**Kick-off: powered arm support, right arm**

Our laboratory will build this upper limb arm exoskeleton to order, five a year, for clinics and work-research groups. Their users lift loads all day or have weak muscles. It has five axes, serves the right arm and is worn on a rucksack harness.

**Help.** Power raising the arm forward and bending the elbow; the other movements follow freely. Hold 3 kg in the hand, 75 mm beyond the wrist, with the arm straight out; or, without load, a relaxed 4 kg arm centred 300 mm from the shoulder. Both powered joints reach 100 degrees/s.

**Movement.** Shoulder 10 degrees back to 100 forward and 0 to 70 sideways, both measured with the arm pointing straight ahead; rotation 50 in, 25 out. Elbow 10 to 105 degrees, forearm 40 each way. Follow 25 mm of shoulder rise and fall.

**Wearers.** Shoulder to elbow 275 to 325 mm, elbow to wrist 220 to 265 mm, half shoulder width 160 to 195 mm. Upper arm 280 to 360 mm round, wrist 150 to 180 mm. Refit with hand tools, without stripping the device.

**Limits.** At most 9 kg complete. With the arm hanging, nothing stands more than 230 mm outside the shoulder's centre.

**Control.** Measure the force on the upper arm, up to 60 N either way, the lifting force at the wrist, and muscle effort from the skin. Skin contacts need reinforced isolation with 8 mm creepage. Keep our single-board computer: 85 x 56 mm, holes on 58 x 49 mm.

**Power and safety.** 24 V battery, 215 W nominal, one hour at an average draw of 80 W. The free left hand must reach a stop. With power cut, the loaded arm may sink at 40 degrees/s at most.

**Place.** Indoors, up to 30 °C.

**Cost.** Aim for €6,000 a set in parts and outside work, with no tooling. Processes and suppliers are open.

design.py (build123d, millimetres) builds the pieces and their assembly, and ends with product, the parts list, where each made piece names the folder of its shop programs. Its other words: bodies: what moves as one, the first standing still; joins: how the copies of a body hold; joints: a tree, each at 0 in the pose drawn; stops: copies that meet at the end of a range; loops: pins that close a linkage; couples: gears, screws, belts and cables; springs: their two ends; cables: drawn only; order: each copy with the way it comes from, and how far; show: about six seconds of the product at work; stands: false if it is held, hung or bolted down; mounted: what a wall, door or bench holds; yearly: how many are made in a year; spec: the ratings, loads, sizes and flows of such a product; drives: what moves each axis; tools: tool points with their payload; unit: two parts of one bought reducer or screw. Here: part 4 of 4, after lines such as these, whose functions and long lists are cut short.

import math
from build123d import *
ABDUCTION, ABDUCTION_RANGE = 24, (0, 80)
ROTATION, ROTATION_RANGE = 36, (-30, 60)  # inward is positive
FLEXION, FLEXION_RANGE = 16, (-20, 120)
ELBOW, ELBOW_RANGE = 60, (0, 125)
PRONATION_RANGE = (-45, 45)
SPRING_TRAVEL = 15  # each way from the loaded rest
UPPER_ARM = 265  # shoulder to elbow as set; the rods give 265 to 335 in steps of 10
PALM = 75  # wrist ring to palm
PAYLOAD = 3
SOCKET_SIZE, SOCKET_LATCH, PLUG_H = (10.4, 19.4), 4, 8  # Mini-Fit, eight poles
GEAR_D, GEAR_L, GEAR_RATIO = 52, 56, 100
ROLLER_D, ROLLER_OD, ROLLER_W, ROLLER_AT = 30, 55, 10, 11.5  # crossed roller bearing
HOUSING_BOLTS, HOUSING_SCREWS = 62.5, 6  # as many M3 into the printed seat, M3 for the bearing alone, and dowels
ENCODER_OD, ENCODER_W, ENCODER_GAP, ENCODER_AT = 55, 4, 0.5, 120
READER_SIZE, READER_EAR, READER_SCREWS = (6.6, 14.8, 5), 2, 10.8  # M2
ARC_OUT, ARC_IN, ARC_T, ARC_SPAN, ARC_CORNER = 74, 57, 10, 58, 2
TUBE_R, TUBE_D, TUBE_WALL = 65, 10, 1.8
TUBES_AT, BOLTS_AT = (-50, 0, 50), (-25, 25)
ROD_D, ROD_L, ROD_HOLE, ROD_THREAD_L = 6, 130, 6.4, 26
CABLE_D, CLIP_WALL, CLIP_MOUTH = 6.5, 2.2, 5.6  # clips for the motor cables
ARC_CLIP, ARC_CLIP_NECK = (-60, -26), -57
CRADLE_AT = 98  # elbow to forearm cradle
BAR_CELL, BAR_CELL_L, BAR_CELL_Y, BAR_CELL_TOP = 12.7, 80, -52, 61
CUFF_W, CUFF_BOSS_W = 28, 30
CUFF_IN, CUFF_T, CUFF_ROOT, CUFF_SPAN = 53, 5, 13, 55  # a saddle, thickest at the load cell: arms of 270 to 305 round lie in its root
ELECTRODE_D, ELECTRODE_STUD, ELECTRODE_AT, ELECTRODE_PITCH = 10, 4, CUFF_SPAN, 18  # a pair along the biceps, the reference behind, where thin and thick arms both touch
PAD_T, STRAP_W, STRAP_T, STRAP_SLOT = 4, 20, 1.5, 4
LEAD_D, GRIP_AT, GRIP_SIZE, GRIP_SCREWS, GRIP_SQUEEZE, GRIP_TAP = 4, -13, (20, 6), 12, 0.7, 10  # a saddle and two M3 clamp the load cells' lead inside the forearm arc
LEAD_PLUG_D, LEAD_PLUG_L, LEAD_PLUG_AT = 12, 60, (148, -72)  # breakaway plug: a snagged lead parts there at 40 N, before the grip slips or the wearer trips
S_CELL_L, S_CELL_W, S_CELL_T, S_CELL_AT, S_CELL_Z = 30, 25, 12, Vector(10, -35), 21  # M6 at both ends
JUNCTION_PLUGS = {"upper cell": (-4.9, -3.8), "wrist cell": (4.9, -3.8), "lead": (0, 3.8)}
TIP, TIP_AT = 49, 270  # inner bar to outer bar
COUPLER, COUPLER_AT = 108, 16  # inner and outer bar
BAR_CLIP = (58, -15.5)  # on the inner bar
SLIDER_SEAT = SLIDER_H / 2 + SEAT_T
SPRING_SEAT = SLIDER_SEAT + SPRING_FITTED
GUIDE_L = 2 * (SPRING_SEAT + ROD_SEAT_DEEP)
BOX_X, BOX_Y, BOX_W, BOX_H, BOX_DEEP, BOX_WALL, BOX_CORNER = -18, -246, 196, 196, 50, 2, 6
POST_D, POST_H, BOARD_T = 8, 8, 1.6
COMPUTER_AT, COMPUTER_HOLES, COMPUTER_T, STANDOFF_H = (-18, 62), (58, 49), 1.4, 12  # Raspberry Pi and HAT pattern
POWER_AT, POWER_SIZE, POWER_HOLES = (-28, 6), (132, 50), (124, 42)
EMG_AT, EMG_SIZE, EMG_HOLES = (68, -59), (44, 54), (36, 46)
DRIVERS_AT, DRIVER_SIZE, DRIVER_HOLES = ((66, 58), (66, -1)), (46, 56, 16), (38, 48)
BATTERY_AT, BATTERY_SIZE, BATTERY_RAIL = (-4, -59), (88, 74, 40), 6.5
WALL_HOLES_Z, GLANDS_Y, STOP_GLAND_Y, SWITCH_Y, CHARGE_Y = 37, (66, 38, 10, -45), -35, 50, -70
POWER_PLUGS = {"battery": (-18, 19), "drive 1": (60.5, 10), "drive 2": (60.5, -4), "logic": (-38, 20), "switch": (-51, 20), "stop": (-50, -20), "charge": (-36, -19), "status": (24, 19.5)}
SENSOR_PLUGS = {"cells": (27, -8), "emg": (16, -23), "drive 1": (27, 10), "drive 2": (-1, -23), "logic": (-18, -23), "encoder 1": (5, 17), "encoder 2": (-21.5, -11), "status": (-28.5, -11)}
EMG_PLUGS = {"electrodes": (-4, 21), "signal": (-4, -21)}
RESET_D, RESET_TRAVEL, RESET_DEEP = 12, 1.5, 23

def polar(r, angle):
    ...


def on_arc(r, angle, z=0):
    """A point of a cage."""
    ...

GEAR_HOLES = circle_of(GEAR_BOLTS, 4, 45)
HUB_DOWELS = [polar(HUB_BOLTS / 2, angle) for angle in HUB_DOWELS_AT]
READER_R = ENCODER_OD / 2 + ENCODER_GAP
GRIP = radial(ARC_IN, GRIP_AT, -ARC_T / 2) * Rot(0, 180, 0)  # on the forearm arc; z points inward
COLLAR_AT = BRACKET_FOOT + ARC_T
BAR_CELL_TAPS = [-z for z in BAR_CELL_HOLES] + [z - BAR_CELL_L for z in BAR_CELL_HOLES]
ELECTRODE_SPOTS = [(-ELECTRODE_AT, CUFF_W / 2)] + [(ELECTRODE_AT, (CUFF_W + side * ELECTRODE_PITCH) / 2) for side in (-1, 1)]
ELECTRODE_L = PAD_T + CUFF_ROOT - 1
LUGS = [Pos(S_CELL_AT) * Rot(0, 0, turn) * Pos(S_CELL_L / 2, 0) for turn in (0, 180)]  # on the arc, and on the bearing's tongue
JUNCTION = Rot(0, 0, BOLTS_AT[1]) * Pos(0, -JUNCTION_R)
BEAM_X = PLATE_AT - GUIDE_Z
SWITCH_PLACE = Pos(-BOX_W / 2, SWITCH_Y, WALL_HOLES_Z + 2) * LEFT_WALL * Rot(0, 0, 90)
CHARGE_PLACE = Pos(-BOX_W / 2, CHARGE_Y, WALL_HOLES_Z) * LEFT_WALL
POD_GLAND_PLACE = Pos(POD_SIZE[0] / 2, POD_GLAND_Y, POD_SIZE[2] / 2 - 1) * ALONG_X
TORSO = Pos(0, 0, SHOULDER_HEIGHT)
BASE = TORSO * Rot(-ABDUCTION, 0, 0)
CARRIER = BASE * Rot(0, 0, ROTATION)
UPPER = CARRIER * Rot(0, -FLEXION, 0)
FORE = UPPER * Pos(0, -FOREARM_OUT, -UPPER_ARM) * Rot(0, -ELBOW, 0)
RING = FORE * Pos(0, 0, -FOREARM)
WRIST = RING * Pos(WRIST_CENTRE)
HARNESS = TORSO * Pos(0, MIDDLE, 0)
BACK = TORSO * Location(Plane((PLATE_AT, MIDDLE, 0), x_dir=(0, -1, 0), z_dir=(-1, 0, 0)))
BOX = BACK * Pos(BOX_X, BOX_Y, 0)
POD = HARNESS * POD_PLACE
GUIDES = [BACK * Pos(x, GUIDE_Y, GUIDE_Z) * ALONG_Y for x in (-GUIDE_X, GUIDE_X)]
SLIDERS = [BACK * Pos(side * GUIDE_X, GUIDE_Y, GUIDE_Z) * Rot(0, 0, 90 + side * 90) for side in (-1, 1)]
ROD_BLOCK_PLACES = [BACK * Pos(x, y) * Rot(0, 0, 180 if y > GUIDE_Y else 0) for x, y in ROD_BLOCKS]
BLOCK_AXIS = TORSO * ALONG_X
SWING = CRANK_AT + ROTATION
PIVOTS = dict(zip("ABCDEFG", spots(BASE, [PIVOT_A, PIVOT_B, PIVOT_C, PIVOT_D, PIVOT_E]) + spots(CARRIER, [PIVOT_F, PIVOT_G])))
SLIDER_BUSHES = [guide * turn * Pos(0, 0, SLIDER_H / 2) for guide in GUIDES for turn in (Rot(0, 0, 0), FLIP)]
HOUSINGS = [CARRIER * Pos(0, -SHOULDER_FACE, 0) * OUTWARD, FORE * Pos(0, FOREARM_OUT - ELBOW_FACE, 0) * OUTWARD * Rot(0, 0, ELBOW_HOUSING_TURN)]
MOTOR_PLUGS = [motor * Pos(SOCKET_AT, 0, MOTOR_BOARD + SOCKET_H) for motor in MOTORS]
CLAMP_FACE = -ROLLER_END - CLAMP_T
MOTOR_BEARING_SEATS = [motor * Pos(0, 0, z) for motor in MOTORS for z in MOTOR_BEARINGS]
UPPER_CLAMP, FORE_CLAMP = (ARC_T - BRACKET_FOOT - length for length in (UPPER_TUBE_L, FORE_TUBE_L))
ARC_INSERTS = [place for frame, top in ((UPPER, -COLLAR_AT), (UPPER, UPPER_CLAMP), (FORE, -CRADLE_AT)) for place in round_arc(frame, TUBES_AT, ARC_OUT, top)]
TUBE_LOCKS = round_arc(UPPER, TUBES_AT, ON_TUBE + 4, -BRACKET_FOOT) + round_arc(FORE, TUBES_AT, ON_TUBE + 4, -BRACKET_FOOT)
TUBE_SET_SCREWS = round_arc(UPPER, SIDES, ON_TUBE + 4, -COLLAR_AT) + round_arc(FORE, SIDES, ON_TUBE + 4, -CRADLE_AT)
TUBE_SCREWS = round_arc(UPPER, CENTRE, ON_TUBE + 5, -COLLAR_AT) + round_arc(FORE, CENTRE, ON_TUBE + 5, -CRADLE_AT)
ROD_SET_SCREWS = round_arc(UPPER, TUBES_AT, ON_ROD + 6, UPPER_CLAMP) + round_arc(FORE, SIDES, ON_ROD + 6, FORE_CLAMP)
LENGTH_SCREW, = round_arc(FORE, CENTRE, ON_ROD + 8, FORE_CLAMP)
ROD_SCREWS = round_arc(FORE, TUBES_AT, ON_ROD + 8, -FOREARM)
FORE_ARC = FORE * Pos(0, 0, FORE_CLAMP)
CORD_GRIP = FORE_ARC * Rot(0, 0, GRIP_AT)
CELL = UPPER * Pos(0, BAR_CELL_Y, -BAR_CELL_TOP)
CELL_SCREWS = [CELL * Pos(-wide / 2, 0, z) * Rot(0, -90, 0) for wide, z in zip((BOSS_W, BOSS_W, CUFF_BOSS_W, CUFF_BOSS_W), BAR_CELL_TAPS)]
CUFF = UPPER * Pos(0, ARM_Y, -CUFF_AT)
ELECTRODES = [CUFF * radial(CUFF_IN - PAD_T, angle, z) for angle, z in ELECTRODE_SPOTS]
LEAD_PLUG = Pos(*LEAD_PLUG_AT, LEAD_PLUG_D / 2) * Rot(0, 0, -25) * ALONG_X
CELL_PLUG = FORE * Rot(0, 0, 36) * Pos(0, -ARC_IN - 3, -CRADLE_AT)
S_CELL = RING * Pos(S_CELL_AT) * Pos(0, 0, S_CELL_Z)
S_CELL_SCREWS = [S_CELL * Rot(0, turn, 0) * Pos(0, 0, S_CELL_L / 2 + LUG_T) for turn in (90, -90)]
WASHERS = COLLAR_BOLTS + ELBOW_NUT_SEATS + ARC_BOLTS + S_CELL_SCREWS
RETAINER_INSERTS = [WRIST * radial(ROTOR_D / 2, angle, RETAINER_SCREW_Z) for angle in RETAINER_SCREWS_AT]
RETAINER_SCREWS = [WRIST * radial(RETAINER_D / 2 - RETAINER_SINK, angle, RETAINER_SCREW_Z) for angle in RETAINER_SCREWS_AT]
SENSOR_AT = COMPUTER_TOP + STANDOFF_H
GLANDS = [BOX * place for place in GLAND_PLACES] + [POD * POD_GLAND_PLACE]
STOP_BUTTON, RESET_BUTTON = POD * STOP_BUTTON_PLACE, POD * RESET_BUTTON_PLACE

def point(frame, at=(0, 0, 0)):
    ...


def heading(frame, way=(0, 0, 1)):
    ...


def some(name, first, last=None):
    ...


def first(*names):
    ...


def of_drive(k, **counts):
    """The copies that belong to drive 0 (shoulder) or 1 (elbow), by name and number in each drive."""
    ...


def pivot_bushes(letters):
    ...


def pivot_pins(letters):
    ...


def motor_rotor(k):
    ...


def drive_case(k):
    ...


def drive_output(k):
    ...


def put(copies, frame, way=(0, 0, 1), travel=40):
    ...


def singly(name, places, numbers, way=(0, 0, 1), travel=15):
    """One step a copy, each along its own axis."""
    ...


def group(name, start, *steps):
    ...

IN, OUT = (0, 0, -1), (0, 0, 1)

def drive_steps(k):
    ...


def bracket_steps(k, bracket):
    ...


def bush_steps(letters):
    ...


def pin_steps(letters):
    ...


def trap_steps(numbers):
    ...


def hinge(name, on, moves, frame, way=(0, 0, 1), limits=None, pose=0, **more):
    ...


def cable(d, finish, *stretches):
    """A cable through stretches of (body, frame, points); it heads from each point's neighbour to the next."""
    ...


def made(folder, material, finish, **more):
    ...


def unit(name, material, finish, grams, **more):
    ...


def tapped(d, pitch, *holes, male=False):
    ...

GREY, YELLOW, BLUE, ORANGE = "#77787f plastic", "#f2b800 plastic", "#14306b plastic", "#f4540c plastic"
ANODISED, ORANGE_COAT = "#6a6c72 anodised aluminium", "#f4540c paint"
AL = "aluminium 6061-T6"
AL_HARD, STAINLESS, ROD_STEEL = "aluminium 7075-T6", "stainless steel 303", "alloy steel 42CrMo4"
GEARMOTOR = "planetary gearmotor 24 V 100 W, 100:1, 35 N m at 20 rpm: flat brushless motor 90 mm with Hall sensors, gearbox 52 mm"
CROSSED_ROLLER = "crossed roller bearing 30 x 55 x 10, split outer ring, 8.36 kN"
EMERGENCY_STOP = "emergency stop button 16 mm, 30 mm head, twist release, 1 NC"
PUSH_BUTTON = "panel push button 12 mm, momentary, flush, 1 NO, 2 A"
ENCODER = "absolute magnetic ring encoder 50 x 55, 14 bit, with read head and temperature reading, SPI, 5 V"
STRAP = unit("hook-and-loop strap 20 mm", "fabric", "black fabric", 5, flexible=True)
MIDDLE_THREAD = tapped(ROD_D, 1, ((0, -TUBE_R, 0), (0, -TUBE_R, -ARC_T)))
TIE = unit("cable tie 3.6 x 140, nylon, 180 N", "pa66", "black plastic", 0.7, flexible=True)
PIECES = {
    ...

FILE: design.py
    "Guide rod": unit("hardened and ground shaft 8 h6 x 246, 60 HRC", "hardened steel", "ground steel", 97),
    "Lower spring": made("lower_spring", "stainless steel 304", "stainless steel"),
    "Upper spring": made("upper_spring", "stainless steel 304", "stainless steel"),
    "Buffer": made("buffer", "rubber NBR", "black rubber"),
    "Slider": made("slider", "PLA", GREY),
    "Slider bush": unit("linear ball bush 8 x 15 x 24, standard, 274 N", "bearing steel", "ground steel", 16),
    "Shoulder beam": made("shoulder_beam", "aluminium 6063-T6", "aluminium"),
    "Abduction block": made("abduction_block", "PLA", GREY),
    "Abduction bearing outer ring": {"bought": "BEARING 6001"},
    "Abduction bearing inner ring": {"bought": "BEARING 6001"},
    "Bearing spacer": made("bearing_spacer", STAINLESS, "stainless steel"),
    "Abduction shaft": made("abduction_shaft", STAINLESS, "stainless steel"),
    "Base link": made("base_link", "PLA", GREY),
    "Barrel sleeve": made("barrel_sleeve", STAINLESS, "stainless steel"),
    "Rear bar": made("rear_bar", "PLA", GREY),
    "Front bar": made("front_bar", "PLA", GREY),
    "Inner bar": made("inner_bar", "PLA", GREY),
    "Outer bar": made("outer_bar", "PLA", GREY),
    "Drive carrier": made("drive_carrier", "PLA", GREY),
    "Pivot bush": unit("flanged plain bush 8 x 10 x 10, flange 15, plastic", "filled pa6 with solid lubricant", "dark grey plastic", 0.55),
    "Pivot pin": made("pivot_pin", AL_HARD, ANODISED),
    "Motor stator": unit(GEARMOTOR, "aluminium", "aluminium", 95),
    "Motor winding": unit(GEARMOTOR, "copper", "copper", 250),
    "Motor board": unit(GEARMOTOR, "FR4", "#2f7d32 plastic", 15),
    "Motor socket": unit(GEARMOTOR, "pa66", "white plastic", 4),
    "Motor header": unit(GEARMOTOR, "pa66", "black plastic", 4),
    "Motor plug": unit("eight-pole cable plug with latch, 4.2 mm pitch, 9 A", "pa66", "white plastic", 4),
    "Motor rotor": unit(GEARMOTOR, "steel", "stainless steel", 160),
    "Motor magnets": unit(GEARMOTOR, "neodymium", "nickel", 58),
    "Motor bearing outer ring": unit(GEARMOTOR, "bearing steel", "ground steel", 3.5),
    "Motor bearing inner ring": unit(GEARMOTOR, "bearing steel", "ground steel", 1.5),
    "Sun pinion": unit(GEARMOTOR, "steel", "bright steel", 6),
    "Gearhead case": unit(GEARMOTOR, "steel", "blackened steel", 260, threads=tapped(5, 0.8, *[((hole.X, hole.Y, 0), (hole.X, hole.Y, 10)) for hole in GEAR_HOLES])),
    "Gearhead output": unit(GEARMOTOR, "steel", "bright steel", 280),
    "Key": unit("parallel key DIN6885 A 5 x 5 x 20, steel C45", "steel C45", "bright steel", 3.71),
    "Bearing housing": made("bearing_housing", AL, ANODISED),
    "Output bearing outer ring": unit(CROSSED_ROLLER, "bearing steel", "ground steel", 70.7),
    "Output bearing inner ring": unit(CROSSED_ROLLER, "bearing steel", "ground steel", 49.3),
    "Hub plate": made("hub_plate", AL_HARD, "aluminium"),
    "Encoder ring": unit(ENCODER, "stainless steel", "blackened steel", 10),
    "Encoder head": unit(ENCODER, "pa66", "black plastic", 1),
    "Output hub": made("output_hub", AL_HARD, "aluminium"),
    "Clamp ring": made("clamp_ring", AL_HARD, ANODISED),
    "Elbow clamp ring": made("elbow_clamp_ring", AL_HARD, ANODISED),
    "Shoulder bracket": made("shoulder_bracket", "PLA", YELLOW),
    "Elbow bracket": made("elbow_bracket", "PLA", YELLOW),
    "Forearm bracket": made("forearm_bracket", "PLA", YELLOW),
    "Base arc": made("base_arc", AL, ANODISED),
    "Collar": made("collar", "PLA", BLUE),
    "Upper tube": made("upper_tube", AL, "aluminium"),
    "Forearm tube": made("forearm_tube", AL, "aluminium"),
    "Length rod": made("length_rod", ROD_STEEL, "zinc steel", threads=tapped(ROD_D, 1, ((0, 0, 0), (0, 0, ROD_THREAD_L)), male=True)),
    "Tube lock screw": unit("dog point set screw ISO 4028 M4 x 5, 45H", "steel", "blackened steel", 0.4, threads=tapped(4, 0.7, ((0, 0, 0), (0, 0, -4)), male=True)),
    "Rod set screw": unit("dog point set screw ISO 4028 M4 x 8, 45H", "steel", "blackened steel", 0.6, threads=tapped(4, 0.7, ((0, 0, 0), (0, 0, -6)), male=True)),
    "Length screw": unit("slotted pan head screw with dog point DIN 922 M4 x 8", "steel", "zinc steel", 1.1, threads=tapped(4, 0.7, ((0, 0, 0), (0, 0, -8)), male=True)),
    "Clamp arc": made("clamp_arc", "PLA", ORANGE),
    "Forearm arc": made("forearm_arc", AL, ORANGE_COAT),
    "Cord grip": made("cord_grip", "PLA", ORANGE),
    "Lead bush": unit("rubber cable grommet sleeve 4 x 6.8 x 10, with lip", "rubber", "black rubber", 0.4),
    "Elbow arc": made("elbow_arc", AL, ORANGE_COAT, threads=MIDDLE_THREAD),
    "Forearm cradle": made("forearm_cradle", "PLA", BLUE),
    "Upper load cell": unit("bar load cell 50 kgf, 80 x 12.7 x 12.7, M4, 2 mV/V", "aluminium", "aluminium", 28,
                            threads=tapped(4, 0.7, *[((-BAR_CELL / 2, 0, z), (BAR_CELL / 2, 0, z)) for z in BAR_CELL_TAPS])),
    "Upper cuff": made("upper_cuff", "PLA", BLUE),
    "Cuff pad": made("cuff_pad", "foam", "black foam"),
    "Upper strap": STRAP,
    "Electrode": unit("dry EMG electrode 10 mm with 4 mm stud", "stainless steel", "stainless steel", 2.3),
    "Long cable tie": TIE,
    "Cable tie": TIE,
    "Lead plug": unit("in-line breakaway plug and socket, plastic, 8 gold contacts, keyed, parts at 40 N", "pa66", "black plastic", 8),
    "Cell plug": unit("four-pole keyed plug and socket, 2.5 mm pitch", "pa66", "white plastic", 1),
    "Wrist ring": made("wrist_ring", AL, ANODISED, threads=MIDDLE_THREAD),
    "Wrist track": made("wrist_track", "acetal (POM)", "black plastic"),
    "Wrist rotor": made("wrist_rotor", "PLA", BLUE),
    "Wrist retainer": made("wrist_retainer", "PLA", BLUE),
    "Wrist load cell": unit("S-type load cell 50 kgf, 30 x 25 x 12, M6, 2 mV/V", "stainless steel", "stainless steel", 50,
                            threads=tapped(6, 1, *[((side * S_CELL_L / 2, 0, 0), (side * (S_CELL_L / 2 - 8), 0, 0)) for side in (-1, 1)])),
    "Cell post": made("cell_post", "PLA", BLUE),
    "Junction board": made("junction_board", "FR4", "green"),
    "Wrist pad": made("wrist_pad", "foam", "black foam"),
    "Wrist strap": STRAP,
    "Electronics box": made("electronics_box", "PETG", "black plastic"),
    "Box lid": made("box_lid", "PETG", "black plastic"),
    "Stop pod": made("stop_pod", "PETG", YELLOW),
    "Computer": unit("single-board computer 85 x 56, 5 V 2.5 A, 40-pin header", "FR4", "#2f7d32 plastic", 46),
    "Standoff": unit("male-female hexagon standoff M2.5 x 12 + 6, 5 across flats, brass", "brass", "brass", 2.24,
                     threads=tapped(2.5, 0.45, ((0, 0, -0.675), (0, 0, -6)), male=True) + tapped(2.5, 0.45, ((0, 0, STANDOFF_H), (0, 0, STANDOFF_H - 5)))),
    "Sensor board": made("sensor_board", "FR4", "green"),
    "Power board": made("power_board", "FR4", "green"),
    "EMG board": made("emg_board", "FR4", "green"),
    "Motor driver": unit("brushless servo driver 24 V, 8 A continuous, 15 A peak, current control, Hall inputs and outputs, 3.3 V logic inputs", "aluminium", "black paint", 45),
    "Battery": unit("lithium-ion battery 7S 24 V 5 Ah, 25 A, with protection board and thermistor", "pvc", "#2458a8 plastic", 530),
    "Battery pad": made("battery_pad", "foam", "black foam"),
    "Stop button body": unit(EMERGENCY_STOP, "pa6", "black plastic", 5, threads=tapped(16, 1, ((0, 0, -9.5), (0, 0, -0.5)), male=True)),
    "Stop button head": unit(EMERGENCY_STOP, "pa6", "red plastic", 6),
    "Stop button nut": unit(EMERGENCY_STOP, "pa6", "grey plastic", 1.5, threads=tapped(16, 1, ((0, 0, -5.9), (0, 0, -2)))),
    "Stop button contacts": unit(EMERGENCY_STOP, "pa6", "grey plastic", 5),
    "Reset button body": unit(PUSH_BUTTON, "brass", "nickel", 6, threads=tapped(RESET_D, 0.75, ((0, 0, -12), (0, 0, -0.5)), male=True)),
    "Reset button": unit(PUSH_BUTTON, "brass", "nickel", 1),
    "Reset button nut": unit(PUSH_BUTTON, "brass", "nickel", 1.4, threads=tapped(RESET_D, 0.75, ((0, 0, -5), (0, 0, -2)))),
    "Gland nut": unit("lock nut for cable glands M12 x 1.5, 15 across flats, 2.8 high", "brass", "nickel", 2.3, threads=tapped(12, 1.5, ((0, 0, 0), (0, 0, 2.8)))),
    **{name: {"bought": size, **({"finish": "stainless steel"} if size.startswith(("ISO7380", "ISO4762")) else {})} for name, size in {
        "Harness screw": "ISO7380 M5x10", "Rod block screw": "ISO7380 M4x12", "Guide set screw": "ISO4026 M4x6", "Slider bolt": "ISO7380 M5x40", "Slider insert": "INSERT M5x6",
        "Block bolt": "ISO4762 M5x60", "Block nut": "ISO7040 M5", "Abduction nut": "ISO7040 M12", "Pin clip": "DIN6799 6", "Gearhead screw": "ISO7380 M5x12",
        "Housing dowel": "ISO2338 4x28", "Clamp screw": "ISO7380 M3x12", "Hub plate screw": "ISO7380 M3x10", "Encoder screw": "ISO4762 M2x6",
        "Track screw": "ISO7380 M3x8", "Cell post screw": "ISO7380 M4x40", "Cord grip screw": "ISO7380 M3x12", "Junction screw": "ISO7380 M3x6",
        "Housing screw": "ISO7380 M3x25", "Housing insert": "INSERT M3x5", "Spring seat": "ISO7089 M10", "Hub dowel": "ISO2338 4x18", "Hub washer": "ISO7089 M4", "Hub screw": "ISO7380 M4x16",
        "Bracket washer": "ISO7089 M6", "Bracket nut": "ISO4035 M6", "Collar bolt": "ISO7380 M6x30", "Arc bolt": "ISO7380 M6x25", "Washer": "ISO7089 M6", "Thin nut": "ISO4035 M6", "Rod nut": "ISO4032 M6",
        "Arc insert": "INSERT M4x4", "Tube set screw": "ISO4026 M4x4", "Tube screw": "ISO7380 M4x5", "Rod screw": "ISO7380 M4x8",
        "Upper cell screw": "ISO7380 M4x16", "Wrist stop pin": "ISO2338 4x16", "Retainer insert": "INSERT M3x3", "Retainer screw": "ISO7380 M3x6", "Wrist cell screw": "ISO7380 M6x20",
        "Box screw": "ISO7380 M4x6", "Computer insert": "INSERT M2.5x4", "Sensor board screw": "ISO7380 M2.5x6", "Board insert": "INSERT M3x5", "Board screw": "ISO7380 M3x6", "Cable gland": "GLAND M12",
        "Pod screw": "ISO4762 M5x20", "Main switch": "SWITCH rocker", "Charge socket": "JACK 5.5x2.1", "Charge socket nut": "ISO4035 M8x1", "Lid insert": "INSERT M3x5", "Lid screw": "ISO7380 M3x8"}.items()},
}

BODIES = {
    "back": first("Harness", "Back plate"),
    "stop button": first("Stop button head"),
    "reset button": first("Reset button"),
    "slider": first("Shoulder beam", "Abduction block") + some("Slider bush", 1, 4) + some("Spring seat", 1, 4)
    + [copy for name in ("Slider", "Slider bolt", "Slider insert", "Block bolt", "Block nut", "Abduction bearing outer ring") for copy in some(name, 1, 2)],
    "base link": first("Base link", "Barrel sleeve", "Abduction shaft", "Abduction nut") + some("Bearing spacer", 1, 3) + some("Abduction bearing inner ring", 1, 2) + pivot_bushes("AB"),
    "rear bar": first("Rear bar") + pivot_pins("A") + pivot_bushes("C"),
    "front bar": first("Front bar") + pivot_pins("B") + pivot_bushes("DE"),
    "inner bar": first("Inner bar") + pivot_pins("CDF"),
    "outer bar": first("Outer bar") + pivot_pins("EG"),
    "carrier": first("Drive carrier") + pivot_bushes("FG") + drive_case(0),
    "shoulder rotor": motor_rotor(0),
    "upper arm": drive_output(0) + drive_output(1)
    + first("Shoulder bracket", "Elbow bracket", "Base arc", "Collar", "Clamp arc", "Elbow arc", "Tube screw", "Upper load cell", "Upper cuff", "Cuff pad", "Upper strap", "Long cable tie", "Cable tie")
    + [copy for name, count in (("Bracket washer", 4), ("Bracket nut", 4), ("Collar bolt", 2), ("Arc bolt", 2), ("Upper tube", 3), ("Length rod", 3), ("Thin nut", 3), ("Rod nut", 2), ("Washer", 6), ("Arc insert", 6),
                                ("Tube lock screw", 3), ("Tube set screw", 2), ("Rod set screw", 3), ("Upper cell screw", 4), ("Electrode", 3)) for copy in some(name, 1, count)],
    "forearm": drive_case(1) + first("Forearm bracket", "Forearm cradle", "Forearm arc", "Length screw", "Lead bush", "Cord grip", "Cell plug", "Wrist ring", "Wrist track", "Wrist stop pin", "Wrist load cell", "Junction board")
    + [copy for name, *numbers in (("Base arc", 2), ("Cord grip screw", 1, 2), ("Tube screw", 2), ("Bracket washer", 5, 6), ("Bracket nut", 5, 6), ("Arc bolt", 3, 4), ("Washer", 7, 10), ("Forearm tube", 1, 3), ("Length rod", 4, 6), ("Rod nut", 3, 7),
                                   ("Arc insert", 7, 9), ("Tube lock screw", 4, 6), ("Tube set screw", 3, 4), ("Rod set screw", 4, 5), ("Rod screw", 1, 3),
                                   ("Track screw", 1, 2), ("Cell post", 1, 2), ("Cell post screw", 1, 4), ("Wrist cell screw", 1, 2), ("Junction screw", 1, 2)) for copy in some(name, *numbers)],
    "elbow rotor": motor_rotor(1),
    "wrist": first("Wrist rotor", "Wrist retainer", "Wrist pad", "Wrist strap") + some("Retainer insert", 1, 3) + some("Retainer screw", 1, 3),
}

BOX_INSERTS = some("Computer insert", 1, 4) + some("Board insert", 1, 12) + some("Lid insert", 1, 4)
# Threaded inserts are melted in, not pressed
PRESSED = [*[(some("Slider bush", 2 * k - 1, 2 * k) + some("Slider insert", k), f"Slider-{k}") for k in (1, 2)], (some("Abduction bearing outer ring", 1, 2), "Abduction block-1"),
           (pivot_bushes("AB") + first("Barrel sleeve"), "Base link-1"), (pivot_bushes("C"), "Rear bar-1"), (pivot_bushes("DE"), "Front bar-1"), (pivot_bushes("FG"), "Drive carrier-1"),
           (of_drive(0, Housing_insert=HOUSING_SCREWS), "Drive carrier-1"), (of_drive(1, Housing_insert=HOUSING_SCREWS), "Forearm bracket-1"),
           (some("Arc insert", 1, 3), "Collar-1"), (some("Arc insert", 4, 6), "Clamp arc-1"), (some("Arc insert", 7, 9), "Forearm cradle-1"),
           (some("Retainer insert", 1, 3), "Wrist rotor-1"), (BOX_INSERTS, "Electronics box-1"),
           (first("Lead bush"), "Forearm arc-1"), (first("Wrist stop pin"), "Wrist ring-1"), *[(of_drive(k, Housing_dowel=HOUSING_SCREWS), f"Bearing housing-{k + 1}") for k in (0, 1)],
           *[(of_drive(k, Hub_dowel=len(HUB_DOWELS)), f"Output hub-{k + 1}") for k in (0, 1)]]
GLUED = [*zip(some("Encoder ring", 1, 2), some("Output hub", 1, 2)), ("Cuff pad-1", "Upper cuff-1"), ("Wrist pad-1", "Wrist rotor-1"), ("Battery pad-1", "Box lid-1"), ("Cell plug-1", "Forearm cradle-1"),
         *[(copy, "Upper cuff-1") for copy in some("Electrode", 1, 3)], *zip(some("Buffer", 1, 4), some("Rod block", 1, 4))]
# The straps pass through slots and close on their own hook-and-loop
TIED = [("Upper strap-1", "Upper cuff-1"), ("Wrist strap-1", "Wrist rotor-1"), ("Long cable tie-1", "Clamp arc-1"), ("Cable tie-1", "Clamp arc-1")]

# Screws in metal threads take medium thread locker; those in inserts, and nuts on printed pieces, are tightened by hand
BACK_ORDER = [
    group("box", first("Electronics box"),
          put(BOX_INSERTS, BOX, OUT, 55),
          *singly("Cable gland", GLANDS, range(1, 6)), *singly("Gland nut", GLANDS, range(1, 6), IN, 10)),
    group("stop pod", first("Stop pod"), *singly("Cable gland", GLANDS, (6,)), *singly("Gland nut", GLANDS, (6,), IN, 8),
          put(first("Stop button body", "Stop button head"), STOP_BUTTON, OUT, 20), *[{"put": first(name), "path": [[10 * v for v in heading(STOP_BUTTON, IN)], [30 * v for v in heading(POD, IN)]]}
                                                                                      for name in ("Stop button nut", "Stop button contacts")],
          put(first("Reset button body", "Reset button"), RESET_BUTTON, OUT, 30), {"put": first("Reset button nut"), "path": [[21.5 * v for v in heading(RESET_BUTTON, IN)], [30 * v for v in heading(POD, IN)]]}),
    group("beam", first("Shoulder beam"),
          *[step for k in (1, 2) for step in (group(f"slider {k}", some("Slider", k), put(some("Slider insert", k), BACK, IN, 10), *singly("Slider bush", SLIDER_BUSHES, (2 * k - 1, 2 * k))),
                                              put([f"@slider {k}"], SLIDERS[k - 1], (-1, 0, 0), 140))],
          put(some("Slider bolt", 1, 2), BACK, OUT, 45),
          group("block", first("Abduction block"), *[put(some("Abduction bearing outer ring", k) + some("Abduction bearing inner ring", k), BLOCK_AXIS, way, 10) for k, way in ((1, OUT), (2, IN))]),
          put(["@block"], TORSO, (0, -1, 0), 60), put(some("Block bolt", 1, 2), BLOCK_AXIS, OUT, 70), put(some("Block nut", 1, 2), BLOCK_AXIS, IN, 15)),
    # The rods stand in the lower blocks and pilot the springs; each upper block is pressed down to its shoulder with 31 N and locked
    *[group(f"rod block {k}", some("Rod block", k), put(some("Buffer", k), ROD_BLOCK_PLACES[k - 1], (0, 1, 0), 10)) for k in range(1, 5)],
    *[group(f"guide {k}", [f"@rod block {k}"], put(some("Guide rod", k), GUIDES[0], OUT, 50), put(some("Guide set screw", k), BACK, OUT, 10),
            put(some("Lower spring", k), GUIDES[0], OUT, GUIDE_L), put(some("Spring seat", 2 * k), GUIDES[0], OUT, GUIDE_L)) for k in (1, 2)],
    group("back unit", first("Back plate"), put(["@guide 1"], BACK), put(["@guide 2"], BACK), put(some("Rod block screw", 1, 4), BACK, IN, 15),
          put(["@beam"], GUIDES[0], OUT, GUIDE_L), put(["Spring seat-1", "Spring seat-3"], GUIDES[0], OUT, 70), put(some("Upper spring", 1, 2), GUIDES[0], OUT, 70),
          *[put([f"@rod block {k}"], GUIDES[0], OUT, 50) for k in (3, 4)], put(some("Guide set screw", 3, 4), BACK, OUT, 10), put(some("Rod block screw", 5, 8), BACK, IN, 15),
          put(["@box"], BOX), put(some("Box screw", 1, 4), BOX, OUT, 60),
          put(first("Computer", "Power board", "EMG board"), BOX, OUT, 60), put(some("Motor driver", 1, 2), BOX, OUT, 60), put(some("Board screw", 1, 12), BOX, OUT, 60),
          put(some("Standoff", 1, 4), BOX, OUT, 60), put(first("Sensor board"), BOX), put(some("Sensor board screw", 1, 4), BOX),
          put(first("Main switch"), BOX, (-1, 0, 0), 25), put(first("Charge socket"), BOX, (-1, 0, 0), 20), put(first("Charge socket nut"), BOX, (1, 0, 0), 15),
          put(first("Battery"), BOX, OUT, 60), group("lid", first("Box lid"), put(first("Battery pad"), BOX, IN, 15)), put(["@lid"], BOX, OUT, 20), put(some("Lid screw", 1, 4), BOX, OUT, 15)),
    {"put": first("Harness", "Buckle socket", "Buckle plug")},
    put(["@back unit"], BACK, OUT, 80), put(some("Harness screw", 1, 6), BACK, OUT, 60), put(["@stop pod"], POD), put(some("Pod screw", 1, 2), POD),
]

ARM_ORDER = [
    group("base link", first("Base link"), *bush_steps("AB"), put(first("Barrel sleeve"), BLOCK_AXIS, IN)),
    put(some("Bearing spacer", 1), BLOCK_AXIS, IN, 10), put(some("Bearing spacer", 2), BLOCK_AXIS, OUT, 10),
    put(["@base link"], BASE, (0, -1, 0), 60), put(first("Abduction shaft"), BLOCK_AXIS, OUT, 85), put(some("Bearing spacer", 3), BLOCK_AXIS, IN, 25), put(first("Abduction nut"), BLOCK_AXIS, IN, 20),
    group("front bar", first("Front bar"), *bush_steps("DE")),
    group("rear bar", first("Rear bar"), *bush_steps("C")),
    group("linkage", first("Inner bar"), put(["@front bar"], CARRIER, polar(-1, TIP_AT), 90), *pin_steps("D"), put(["@rear bar"], BASE, polar(-1, SWING), 40), *pin_steps("C"),
          put(first("Outer bar"), BASE, polar(1, COUPLER_AT - 45), 50), *pin_steps("E")),
    put(["@linkage"], BASE, (0, -1, 0), 50), *pin_steps("AB"),
    group("shoulder bracket", first("Shoulder bracket"), *trap_steps((1, 2))),
    group("shoulder drive", first("Drive carrier"), *bush_steps("FG"), *drive_steps(0), *bracket_steps(0, "@shoulder bracket")),
    put(["@shoulder drive"], BASE, polar(1, COUPLER_AT), 60), *pin_steps("FG"),
    group("upper cuff", first("Upper cuff"), put(first("Cuff pad"), UPPER), *singly("Electrode", ELECTRODES, (1, 2, 3), IN), put(first("Upper load cell"), UPPER),
          *singly("Upper cell screw", CELL_SCREWS, (3, 4), travel=20), {"put": first("Upper strap"), "in_place": "threaded"}),
    group("collar", first("Collar"), *singly("Arc insert", ARC_INSERTS, (1, 2, 3)), put(["@upper cuff"], UPPER, IN), *singly("Upper cell screw", CELL_SCREWS, (1, 2), travel=20)),
    put(first("Base arc"), UPPER, IN, 20), put(["@collar"], UPPER, IN, 20), put(some("Washer", 1, 2), UPPER, IN), put(some("Collar bolt", 1, 2), UPPER, IN),
    put(some("Upper tube", 1, 3), UPPER, IN, 50), *singly("Tube lock screw", TUBE_LOCKS, (1, 2, 3)), *singly("Tube set screw", TUBE_SET_SCREWS, (1, 2)), *singly("Tube screw", TUBE_SCREWS, (1,)),
    group("upper clamp", first("Clamp arc"), *singly("Arc insert", ARC_INSERTS, (4, 5, 6)), {"put": first("Long cable tie", "Cable tie"), "in_place": "tied"}),
    put(["@upper clamp"], UPPER, IN, 50),
    # A middle rod is turned in its thread until its holes face outward. The side rods float until their length screws lie flush; their nuts are tightened last
    group("elbow bracket", first("Elbow bracket"), *trap_steps((3, 4)), put(first("Elbow arc"), UPPER, OUT, 15), put(some("Washer", 5, 6), UPPER), put(some("Arc bolt", 1, 2), UPPER, OUT, 30),
          *[step for k in (1, 2, 3) for step in (group(f"elbow rod {k}", some("Length rod", k), put(some("Thin nut", k), UPPER, IN, 30)), put([f"@elbow rod {k}"], UPPER, OUT, 30))]),
    group("forearm bracket", first("Forearm bracket"), *trap_steps((5, 6)), *drive_steps(1)),
    group("elbow", ["@forearm bracket"], *bracket_steps(1, "@elbow bracket")),
    put(["@elbow"], UPPER, IN, 110), *singly("Rod set screw", ROD_SET_SCREWS, (2, 1, 3)), put(some("Washer", 3, 4), UPPER, IN, 10), put(some("Rod nut", 1, 2), UPPER, IN, 10),
    put(some("Base arc", 2), FORE, IN, 20), put(some("Washer", 7, 8), FORE, IN), put(some("Arc bolt", 3, 4), FORE, IN, 30),
    put(some("Forearm tube", 1, 3), FORE, IN, 20), *singly("Tube lock screw", TUBE_LOCKS, (4, 5, 6)),
    group("cradle", first("Forearm cradle"), *singly("Arc insert", ARC_INSERTS, (7, 8, 9)), put(first("Cell plug"), FORE, OUT, 10)),
    put(["@cradle"], FORE, IN, 110), *singly("Tube set screw", TUBE_SET_SCREWS, (3, 4)), *singly("Tube screw", TUBE_SCREWS, (2,)),
    # The cord grip is tightened on its lead once the forearm's length is set
    group("forearm arc", first("Forearm arc"), put(first("Lead bush"), FORE, OUT, 15), put(first("Cord grip"), FORE_ARC * GRIP, OUT, 10), put(some("Cord grip screw", 1, 2), FORE_ARC * GRIP, OUT, 15)),
    put(["@forearm arc"], FORE, IN, 20),
    group("wrist cell", first("Wrist load cell"), *singly("Cell post", [RING * lug for lug in LUGS], (1, 2), (1, 0, 0)),
          *singly("Washer", WASHERS, (9, 10)), *singly("Wrist cell screw", S_CELL_SCREWS, (1, 2), travel=25)),
    group("wrist rotor", first("Wrist rotor"), *singly("Retainer insert", RETAINER_INSERTS, (1, 2, 3)), put(first("Wrist pad"), FORE, OUT, 50), {"put": first("Wrist strap"), "in_place": "threaded"}),
    *[group(f"wrist rod {k}", some("Length rod", k), put(some("Rod nut", k - 1), FORE, IN, 30)) for k in (4, 5, 6)],
    group("wrist", first("Wrist ring"), put(first("Wrist stop pin"), FORE, OUT, 15), put(first("Wrist track"), FORE, OUT, 20), put(some("Track screw", 1, 2), FORE, OUT, 15),
          put(["@wrist rotor"], FORE, OUT, 30), put(first("Wrist retainer"), FORE, IN, 15), *singly("Retainer screw", RETAINER_SCREWS, (1, 2, 3), travel=8),
          put(["@wrist cell"], FORE), put(some("Cell post screw", 1, 4), FORE, OUT, 45), put(first("Junction board"), FORE), put(some("Junction screw", 1, 2), FORE),
          *[put([f"@wrist rod {k}"], FORE, OUT, 25) for k in (4, 5, 6)]),
    put(["@wrist"], FORE, IN, 100), put(first("Length screw"), LENGTH_SCREW, OUT, 15), *singly("Rod set screw", ROD_SET_SCREWS, (4, 5)), put(some("Rod nut", 6, 7), FORE, IN, 15), *singly("Rod screw", ROD_SCREWS, (1, 2, 3)),
    put(first("Lead plug"), TORSO),
]


def plug_at(board, plugs, name, z, aside=(0, 0)):
    """A plug's wire end in the box."""
    return (board[0] + plugs[name][0] + aside[0], board[1] + plugs[name][1] + aside[1], z)


def inside_gland(k):
    return (BOX_W / 2 - 10, GLANDS_Y[k], WALL_HOLES_Z)


def into_box(k, *inside):
    """A cable's way through gland k, and on inside the box."""
    return ("back", BOX, (BOX_W / 2 + 26, GLANDS_Y[k], WALL_HOLES_Z), inside_gland(k), *inside)


def terminal(k, side, y):
    """A point on top of one of a driver's two terminal blocks."""
    return (DRIVERS_AT[k][0] + side * (DRIVER_SIZE[0] - 9) / 2, DRIVERS_AT[k][1] + y, POST_H + DRIVER_SIZE[2])


def in_box(d, colour, start, end, over, *between):
    """A lead that rises from one plug, runs under the lid and comes down on another."""
    a, b = Vector(start), Vector(end)
    side = (b - a).normalized() * 3 * d
    arch = between or [(a.X + side.X, a.Y + side.Y, over), (b.X - side.X, b.Y - side.Y, over)]
    return cable(d, colour, ("back", BOX, start, *arch, end))


def over_cuff(*angles):
    """Points on the cuff's top edge, between the load cell and the arm."""
    return [tuple(on_arc(CUFF_IN + 2.5, angle, CUFF_W + 1)) for angle in angles]


def stud(k, out=0):
    return tuple(on_arc(CUFF_IN - PAD_T + ELECTRODE_L + out, *ELECTRODE_SPOTS[k]))


def on_power(name, high, aside=(0, 0)):
    return plug_at(POWER_AT, POWER_PLUGS, name, POST_H + BOARD_T + high, aside)


def on_sensor(name, high=6):
    return plug_at(COMPUTER_AT, SENSOR_PLUGS, name, SENSOR_AT + BOARD_T + high)


def on_emg(name):
    return plug_at(EMG_AT, EMG_PLUGS, name, POST_H + BOARD_T + 6)


def on_junction(name, high=7):
    return (*JUNCTION_PLUGS[name], BOARD_T + high)


MOTOR_LEAD = [(4, 0, PLUG_H + 3), (16, 0, PLUG_H - 1), (27, 0, -7), (28, 0, -24), (20, 0, -41)]  # from the plug, round the tab's end
READER_END = tuple(polar(READER_R + READER_SIZE[0], ENCODER_AT) + Vector(0, 0, CLAMP_FACE - READER_SIZE[2] / 2))
BATTERY_END = (BATTERY_AT[0] - BATTERY_SIZE[0] / 2 + 12, BATTERY_AT[1] + BATTERY_SIZE[1] / 2, 34)
BLACK, RED, WHITE = "black rubber", "red rubber", "white rubber"

# Supply rails
#   24 V battery (7S, 5 Ah, 25 A, own protection) -> XT30 -> power board: 20 A fuse, clamp diode for regenerated energy
#   24 V motor rail, 16 A peak: behind two 30 A relays in series, precharged, to both drivers (XT30, 2.5 mm2); each limits its motor to 8 A
#   5 V, 3 A: step-down converter behind the main switch -> sensor board -> computer (header), encoders, EMG board; Hall sensors (drivers' own 5 V)
#   5 V isolated, 0.2 A: on the EMG board, behind 5 kV and 8 mm, for all that touches the skin
#   29.4 V charger, 2 A: socket -> latched Micro-Fit plug -> blocking diode and 3 A fuse on the power board -> battery; the drives cannot be armed while it is in
# Loads and inputs
#   shoulder and elbow motors: drivers 1 and 2, one 6.5 mm hybrid cable each (3 x 1 mm2 phases, 5 Hall wires, 6 screened encoder wires); no fan
#   no brakes: a dropped relay puts 1 ohm across the motor rail, and the loaded arm sinks at about 30 degrees a second
#   two absolute joint encoders: 5 V SPI behind level shifters on the sensor board, live whenever the computer is; each also reads its housing's heat, and over 45 C the current is cut back
#   Hall sensors: through the drivers and a 5 V to 3.3 V buffer to the counter on the sensor board, as a check on the encoders
#   two load cells: junction board at the wrist, one screened eight-core lead (cord grip on the arm, breakaway plug in its loop, gland at the box), bridge amplifiers on the sensor board; an open wire reads full scale and drops the relays
#   three electrodes: EMG board, screened 3 mm lead; its output goes to the sensor board's converter
#   stop button (normally closed) and reset button, on the belt: one four-core lead. The stop or the computer's watchdog drops both relays; only the reset arms them again
#   battery, armed state and the rail behind each relay: dividers on the power board to the sensor board's converter, by the only lead with ZH plugs
# Each free length is longer than its ends are ever apart
CABLES = [
    cable(CABLE_D, BLACK, ("carrier", MOTOR_PLUGS[0], *MOTOR_LEAD),
          ("inner bar", PIVOTS["D"] * Rot(0, 0, COUPLER_AT), (70, -26, -72), (60, -17, -42), (*BAR_CLIP, -10), (*BAR_CLIP, 10), (54, -16, 31), (34, -6, 44)),
          ("base link", BASE, (-128, -62, 44), (-143, -18, 38)), ("slider", TORSO, (-150, 35, 30), (-168, 78, 22), (-182, 92, -20)), ("back", TORSO, (-166, 84, -85), (-146, 62, -132), (-150, 55, -168)),
          into_box(0, (66, GLANDS_Y[0], 35), terminal(0, -1, 8))),
    cable(CABLE_D, BLACK, ("forearm", MOTOR_PLUGS[1], *MOTOR_LEAD),
          ("upper arm", UPPER, (-52, -112, -UPPER_ARM - 36), (-44, -70, -UPPER_ARM - 44), (-52, -36, -UPPER_ARM - 30),
           *[(*ARC_CLIP, z) for z in (-UPPER_ARM + 4, UPPER_CLAMP - ARC_T - 4, UPPER_CLAMP + 4, -130, -COLLAR_AT - 14, 2 - COLLAR_AT)], (-66, -17, -27), (-86, 6, -28)),
          ("back", TORSO, (-100, 40, -82), (-118, 52, -150), (-118, 50, -230), (-116, 48, -285), (-136, 44, -306), (-157, 44, -284), (-160, 52, -248)), into_box(2, (66, GLANDS_Y[2], 35), terminal(1, -1, 10))),
    # Each encoder's lead joins its motor's cable behind the tab
    cable(2.5, BLACK, ("carrier", HOUSINGS[0], READER_END, (-22, 37, -26), (-24, 38, -12), (-24, 35, 12), (-23, 24, 32), (-27, 8, 45), (-28, -10, 48), (-34, -36, 46)), ("carrier", MOTOR_PLUGS[0], MOTOR_LEAD[-1])),
    cable(2.5, BLACK, ("forearm", HOUSINGS[1], READER_END, (-22, 38, -26), (-23, 44, -12), (-15, 50, 12), (4, 64, 29)), ("forearm", MOTOR_PLUGS[1], MOTOR_LEAD[-1])),
    cable(LEAD_D, BLACK, ("forearm", RING * JUNCTION, on_junction("lead"), on_junction("lead", 9)), ("forearm", RING, (22, -54.5, 20), (13, -54, 24), (0, -54.5, 24), (-9, -54, 28)),
          ("forearm", CORD_GRIP, *[(0, LEAD_D / 2 - ARC_IN, z) for z in (-ARC_T - 1, -ARC_T / 2, 1)]), ("forearm", FORE, (-19, -47, -171), (-33, -38, -168), (-51, -29, -170), (-71, -26, -172)),
          ("back", TORSO, (222, -95, -420), (221, -96, -490), (219, -96, -580)), ("back", LEAD_PLUG, (-14, 0, LEAD_PLUG_L / 2 + 30), (0, 0, LEAD_PLUG_L / 2 + 6), (0, 0, LEAD_PLUG_L / 2))),
    cable(LEAD_D, BLACK, ("back", LEAD_PLUG, (0, 0, -LEAD_PLUG_L / 2), (0, 0, -LEAD_PLUG_L)), ("back", TORSO, (10, 50, -630), (-70, 125, -570), (-112, 132, -460), (-146, 104, -390), (-178, 66, -305), (-172, 54, -228)),
          into_box(1, (38, 42, 42), (20, 50, 41), on_sensor("cells"))),
    cable(4, BLACK, ("back", POD * POD_GLAND_PLACE, (0, 0, -12), (0, 0, 26)), ("back", HARNESS, (-50, 183, -256), (-92, 182, -272), (-135, 174, -281), (-158, 158, -281)),
          ("back", GLANDS[4], (0, 0, 26), (0, 0, -9)), ("back", BOX, (-80, -27, 32), on_power("stop", 7))),
    *[cable(1.2, RED, ("back", STOP_BUTTON, (0, y, -34), (3, y, -39)), ("back", POD * POD_GLAND_PLACE, (-y / 3, 0, -30), (-y / 6, 0, -12))) for y in (-6.5, 6.5)],

    *[cable(1.2, WHITE, ("back", RESET_BUTTON, (x, 0, -RESET_DEEP), (x, x, -RESET_DEEP - 8)), ("back", POD * POD_GLAND_PLACE, (x / 2, 1, -12))) for x in (-2.5, 2.5)],
    # The upper cell's lead has a loop on each side of its plug, which the longest settings of the rods draw out
    cable(1.6, WHITE, ("upper arm", CELL, (3, 0, -BAR_CELL_L)), ("upper arm", UPPER, (14, -54, -148), (25, -50, -174), (44, -33, -178), (64, -31, -184), (76, -40, -210), (76, -44, -235)),
          ("forearm", FORE, (46, -30, -64), (46, -24, -87), (40, -30, -110), (24, -43, -119), (7, -50, -118), (1, -50, -110), (6, -49, -102), (20, -42, -96), (28, -37, -74), (31, -43, -65)),
          ("forearm", CELL_PLUG, (0, 0, 22), (0, 0, 12))),
    cable(1.6, WHITE, ("forearm", CELL_PLUG, (-6, 0, 3)), ("forearm", FORE, *[tuple(on_arc(TUBE_R, BOLTS_AT[1], z)) for z in (3 - CRADLE_AT, -CRADLE_AT - ARC_T - 3)],
          (33, -54, -125), (44, -37, -147), (46, -28, -154), (45, -20, -148), (43, -22, -138), (40, -32, -137), (35, -44, -152),
          *[tuple(on_arc(TUBE_R, BOLTS_AT[1], z)) for z in (FORE_CLAMP + 4, FORE_CLAMP - ARC_T - 2)]), ("forearm", RING * JUNCTION, on_junction("upper cell", 14), on_junction("upper cell"))),
    cable(2, BLACK, ("forearm", S_CELL, (10, -S_CELL_T / 2, 8), (11, -13, 9)), ("forearm", RING * JUNCTION, (3, 4, 27), on_junction("wrist cell", 16), on_junction("wrist cell"))),
    cable(3, BLACK, ("upper arm", CUFF, stud(0)), ("upper arm", UPPER, (-58, -20, -118), (-62, -14, -106), (-70, 1, -88), (-78, 14, -68)),
          ("back", TORSO, (-88, 46, -96), (-110, 60, -152), (-128, 66, -240), (-126, 70, -335), (-142, 62, -360), (-158, 56, -338), (-160, 58, -302)), into_box(3, (72, -41, 32), on_emg("electrodes"))),
    # The pair's two leads run round the cuff's closed side
    *[cable(1.2, BLACK, ("upper arm", CUFF, stud(k), tuple(on_arc(CUFF_IN + CUFF_ROOT, ELECTRODE_AT - 3 * k, CUFF_W + 1)), *over_cuff(35, 15, 0, -15, -35),
                         tuple(on_arc(CUFF_IN + CUFF_ROOT - 1, 4 - ELECTRODE_AT, CUFF_W + 1)), stud(0, 1))) for k in (1, 2)],
    *[in_box(3, colour, (BATTERY_END[0] + 2 * x, *BATTERY_END[1:]), on_power("battery", 10, (x, 0)), 0, (BATTERY_END[0] + 2 * x, BATTERY_END[1] + 12, 36), (BATTERY_END[0] + x - 8, 14, 35))
      for x, colour in ((-2.5, BLACK), (2.5, RED))],
    *[in_box(3, colour, on_power(f"drive {k + 1}", 10, (0, y)), terminal(k, -1, y - 11), 33) for k in (0, 1) for y, colour in ((-2.5, BLACK), (2.5, RED))],
    in_box(2.5, WHITE, on_sensor("drive 1"), terminal(0, 1, 16), 0, (18, 76, 38), (72, 80, 32)),
    in_box(2.5, WHITE, on_sensor("drive 2"), terminal(1, 1, 16), 0, (-10, 31, 37), (38, 24, 36), (74, 22, 30)),
    # The encoders' wires leave the motor cables just inside the glands
    in_box(2.5, BLACK, on_sensor("encoder 1"), inside_gland(0), 0, (-4, 81, 40), (40, 74, 43), (70, 67, 42)),
    in_box(2.5, BLACK, on_sensor("encoder 2"), inside_gland(2), 0, (-32, 46, 41), (0, 16, 43), (44, 11, 43), (70, 10, 42)),
    in_box(2.5, RED, on_power("logic", 7), on_sensor("logic", 7), 38),
    in_box(2.5, WHITE, on_power("status", 4.5), on_sensor("status", 4.5), 0, (-8, 25, 32), (-24, 30, 45), (-44, 44, 41)),
    in_box(2, WHITE, on_emg("signal"), on_sensor("emg"), 0, (60, -76, 30), (48, -50, 42), (42, -16, 43), (4, 28, 42)),
    *[cable(1.2, RED, ("back", BOX * SWITCH_PLACE, (x, 0, -17), (x, 0, -22)), ("back", BOX, (-76 + x / 3, 32, 33), on_power("switch", 7, (x / 3, 0)))) for x in (-3.5, 3.5)],
    *[cable(1.6, colour, ("back", BOX * CHARGE_PLACE, (0, y, -13), (0, y, -20)), ("back", BOX, (-66 - y, -54, 36), (-64 - y, -22, 31), on_power("charge", 10, (-0.75 * y, 0)))) for y, colour in ((-2, BLACK), (2, RED))],
]

# Turned inward, the cuff meets the harness before the arm is fully raised or lowered; nothing locks the joints
STRAIGHT_AHEAD = {"shoulder rotation": -ROTATION}

product = {
    "name": "Upper limb exoskeleton",
    "yearly": 5,
    "pieces": PIECES,
    "bodies": BODIES,
    "joins": [[copy, seat, "press"] for copies, seat in PRESSED for copy in copies] + [[*pair, "glue"] for pair in GLUED] + [[*pair, "tie"] for pair in TIED]
    + [["Main switch-1", "Electronics box-1", "snap"]] + [[*of_drive(k, Motor_plug=1, Motor_socket=1), "snap"] for k in (0, 1)],
    "joints": [
        *[{"name": name, "type": "slide", "on": "back", "moves": name, "at": point(place), "axis": heading(place, IN), "range": [0, travel]}
          for name, place, travel in (("stop button", STOP_BUTTON, 4), ("reset button", RESET_BUTTON, RESET_TRAVEL))],
        {"name": "suspension", "type": "slide", "on": "back", "moves": "slider", "at": point(GUIDES[1]), "axis": [0, 0, 1], "range": [-SPRING_TRAVEL, SPRING_TRAVEL]},
        hinge("abduction", "slider", "base link", BLOCK_AXIS * Pos(0, 0, BEAM_X), IN, ABDUCTION_RANGE, ABDUCTION, holds_by="hand", after=STRAIGHT_AHEAD),
        hinge("shoulder rotation", "base link", "front bar", PIVOTS["B"], OUT, ROTATION_RANGE, ROTATION, holds_by="hand"),
        hinge("rear bar pivot", "base link", "rear bar", PIVOTS["A"]),
        hinge("inner bar pivot", "rear bar", "inner bar", PIVOTS["C"]),
        hinge("outer bar pivot", "front bar", "outer bar", PIVOTS["E"]),
        hinge("carrier pivot", "inner bar", "carrier", PIVOTS["F"]),
        hinge("shoulder", "carrier", "upper arm", HOUSINGS[0] * Pos(0, 0, -ROLLER_AT), OUT, FLEXION_RANGE, FLEXION, after=STRAIGHT_AHEAD),
        hinge("shoulder rotor", "carrier", "shoulder rotor", MOTOR_BEARING_SEATS[0]),
        hinge("elbow", "upper arm", "forearm", HOUSINGS[1] * Pos(0, 0, -ROLLER_AT), OUT, ELBOW_RANGE, ELBOW),
        hinge("elbow rotor", "forearm", "elbow rotor", MOTOR_BEARING_SEATS[2]),
        hinge("pronation", "forearm", "wrist", WRIST, OUT, PRONATION_RANGE, holds_by="hand"),
    ],
    "loops": [{"between": bodies, "at": point(PIVOTS[letter]), "axis": heading(BASE)} for letter, bodies in (("D", ["front bar", "inner bar"]), ("G", ["outer bar", "carrier"]))],
    "couples": [{"follows": f"{joint} rotor", "drive": joint, "ratio": ratio, "between": of_drive(k, Sun_pinion=1, Gearhead_output=1), "unit": True}
                for k, (joint, ratio) in enumerate((("shoulder", GEAR_RATIO), ("elbow", -GEAR_RATIO)))],
    "stops": [{"joint": joint, "at": at, "between": between} for joint, at, between in (
        ("suspension", -SPRING_TRAVEL, ["Spring seat-2", "Buffer-1"]), ("suspension", SPRING_TRAVEL, ["Spring seat-1", "Buffer-3"]),
        *[("abduction", limit - ABDUCTION, first("Base link", "Abduction block")) for limit in ABDUCTION_RANGE],
        *[("shoulder rotation", limit - ROTATION, first("Front bar", "Inner bar")) for limit in ROTATION_RANGE],
        *[("shoulder", limit - FLEXION, first("Output hub", "Clamp ring")) for limit in FLEXION_RANGE],
        *[("elbow", limit - ELBOW, ["Elbow clamp ring-1", "Output hub-2"]) for limit in ELBOW_RANGE],
        *[("pronation", limit, first("Wrist rotor", "Wrist stop pin")) for limit in PRONATION_RANGE])],
    "springs": [{"copy": f"{name}-{k + 1}", "from": ["back", point(guide, (0, 0, side * SPRING_SEAT))], "to": ["slider", point(guide, (0, 0, side * SLIDER_SEAT))]}
                for name, side in (("Lower spring", -1), ("Upper spring", 1)) for k, guide in enumerate(GUIDES)],
    # 0.5 N m rated and 0.63 N m at the drivers' 8 A limit, through 100:1 at 70%; 2000 rpm. The ranges are the hard stops; by its encoders the controller stays 5 degrees inside them
    "drives": [{"joint": joint, "by": of_drive(k, Motor_stator=1, Motor_rotor=1), "rated": 35, "peak": 44, "speed": 120, "brake": False} for k, joint in enumerate(("shoulder", "elbow"))],
    "tools": [{"on": "Wrist rotor-1", "at": point(WRIST, (0, 0, -PALM)), "payload_kg": PAYLOAD}],  # the load is in the wearer's hand and comes in through the cuff
    "cables": CABLES,
    "order": BACK_ORDER + ARM_ORDER,
    "show": [
        {"move": {"elbow": -45, "shoulder": -6, "abduction": -16, "shoulder rotation": -30, "pronation": 0, "suspension": 0}, "seconds": 1.2},
        {"move": {"elbow": 45, "shoulder": 14, "pronation": 35, "suspension": -8}, "seconds": 1.3},
        {"move": {"elbow": -10, "shoulder": 70}, "seconds": 1.3},
        {"move": {"abduction": 20, "shoulder rotation": -55, "pronation": -35}, "seconds": 1.2},
        {"move": {"elbow": 0, "shoulder": 0, "abduction": 0, "shoulder rotation": 0, "pronation": 0, "suspension": 0}, "seconds": 1.4}],
    "stands": False,
    "mounted": first("Harness"),  # worn, not bolted down
    "spec": {"grams": 7200, "volts": 24, "watts": 215},
}
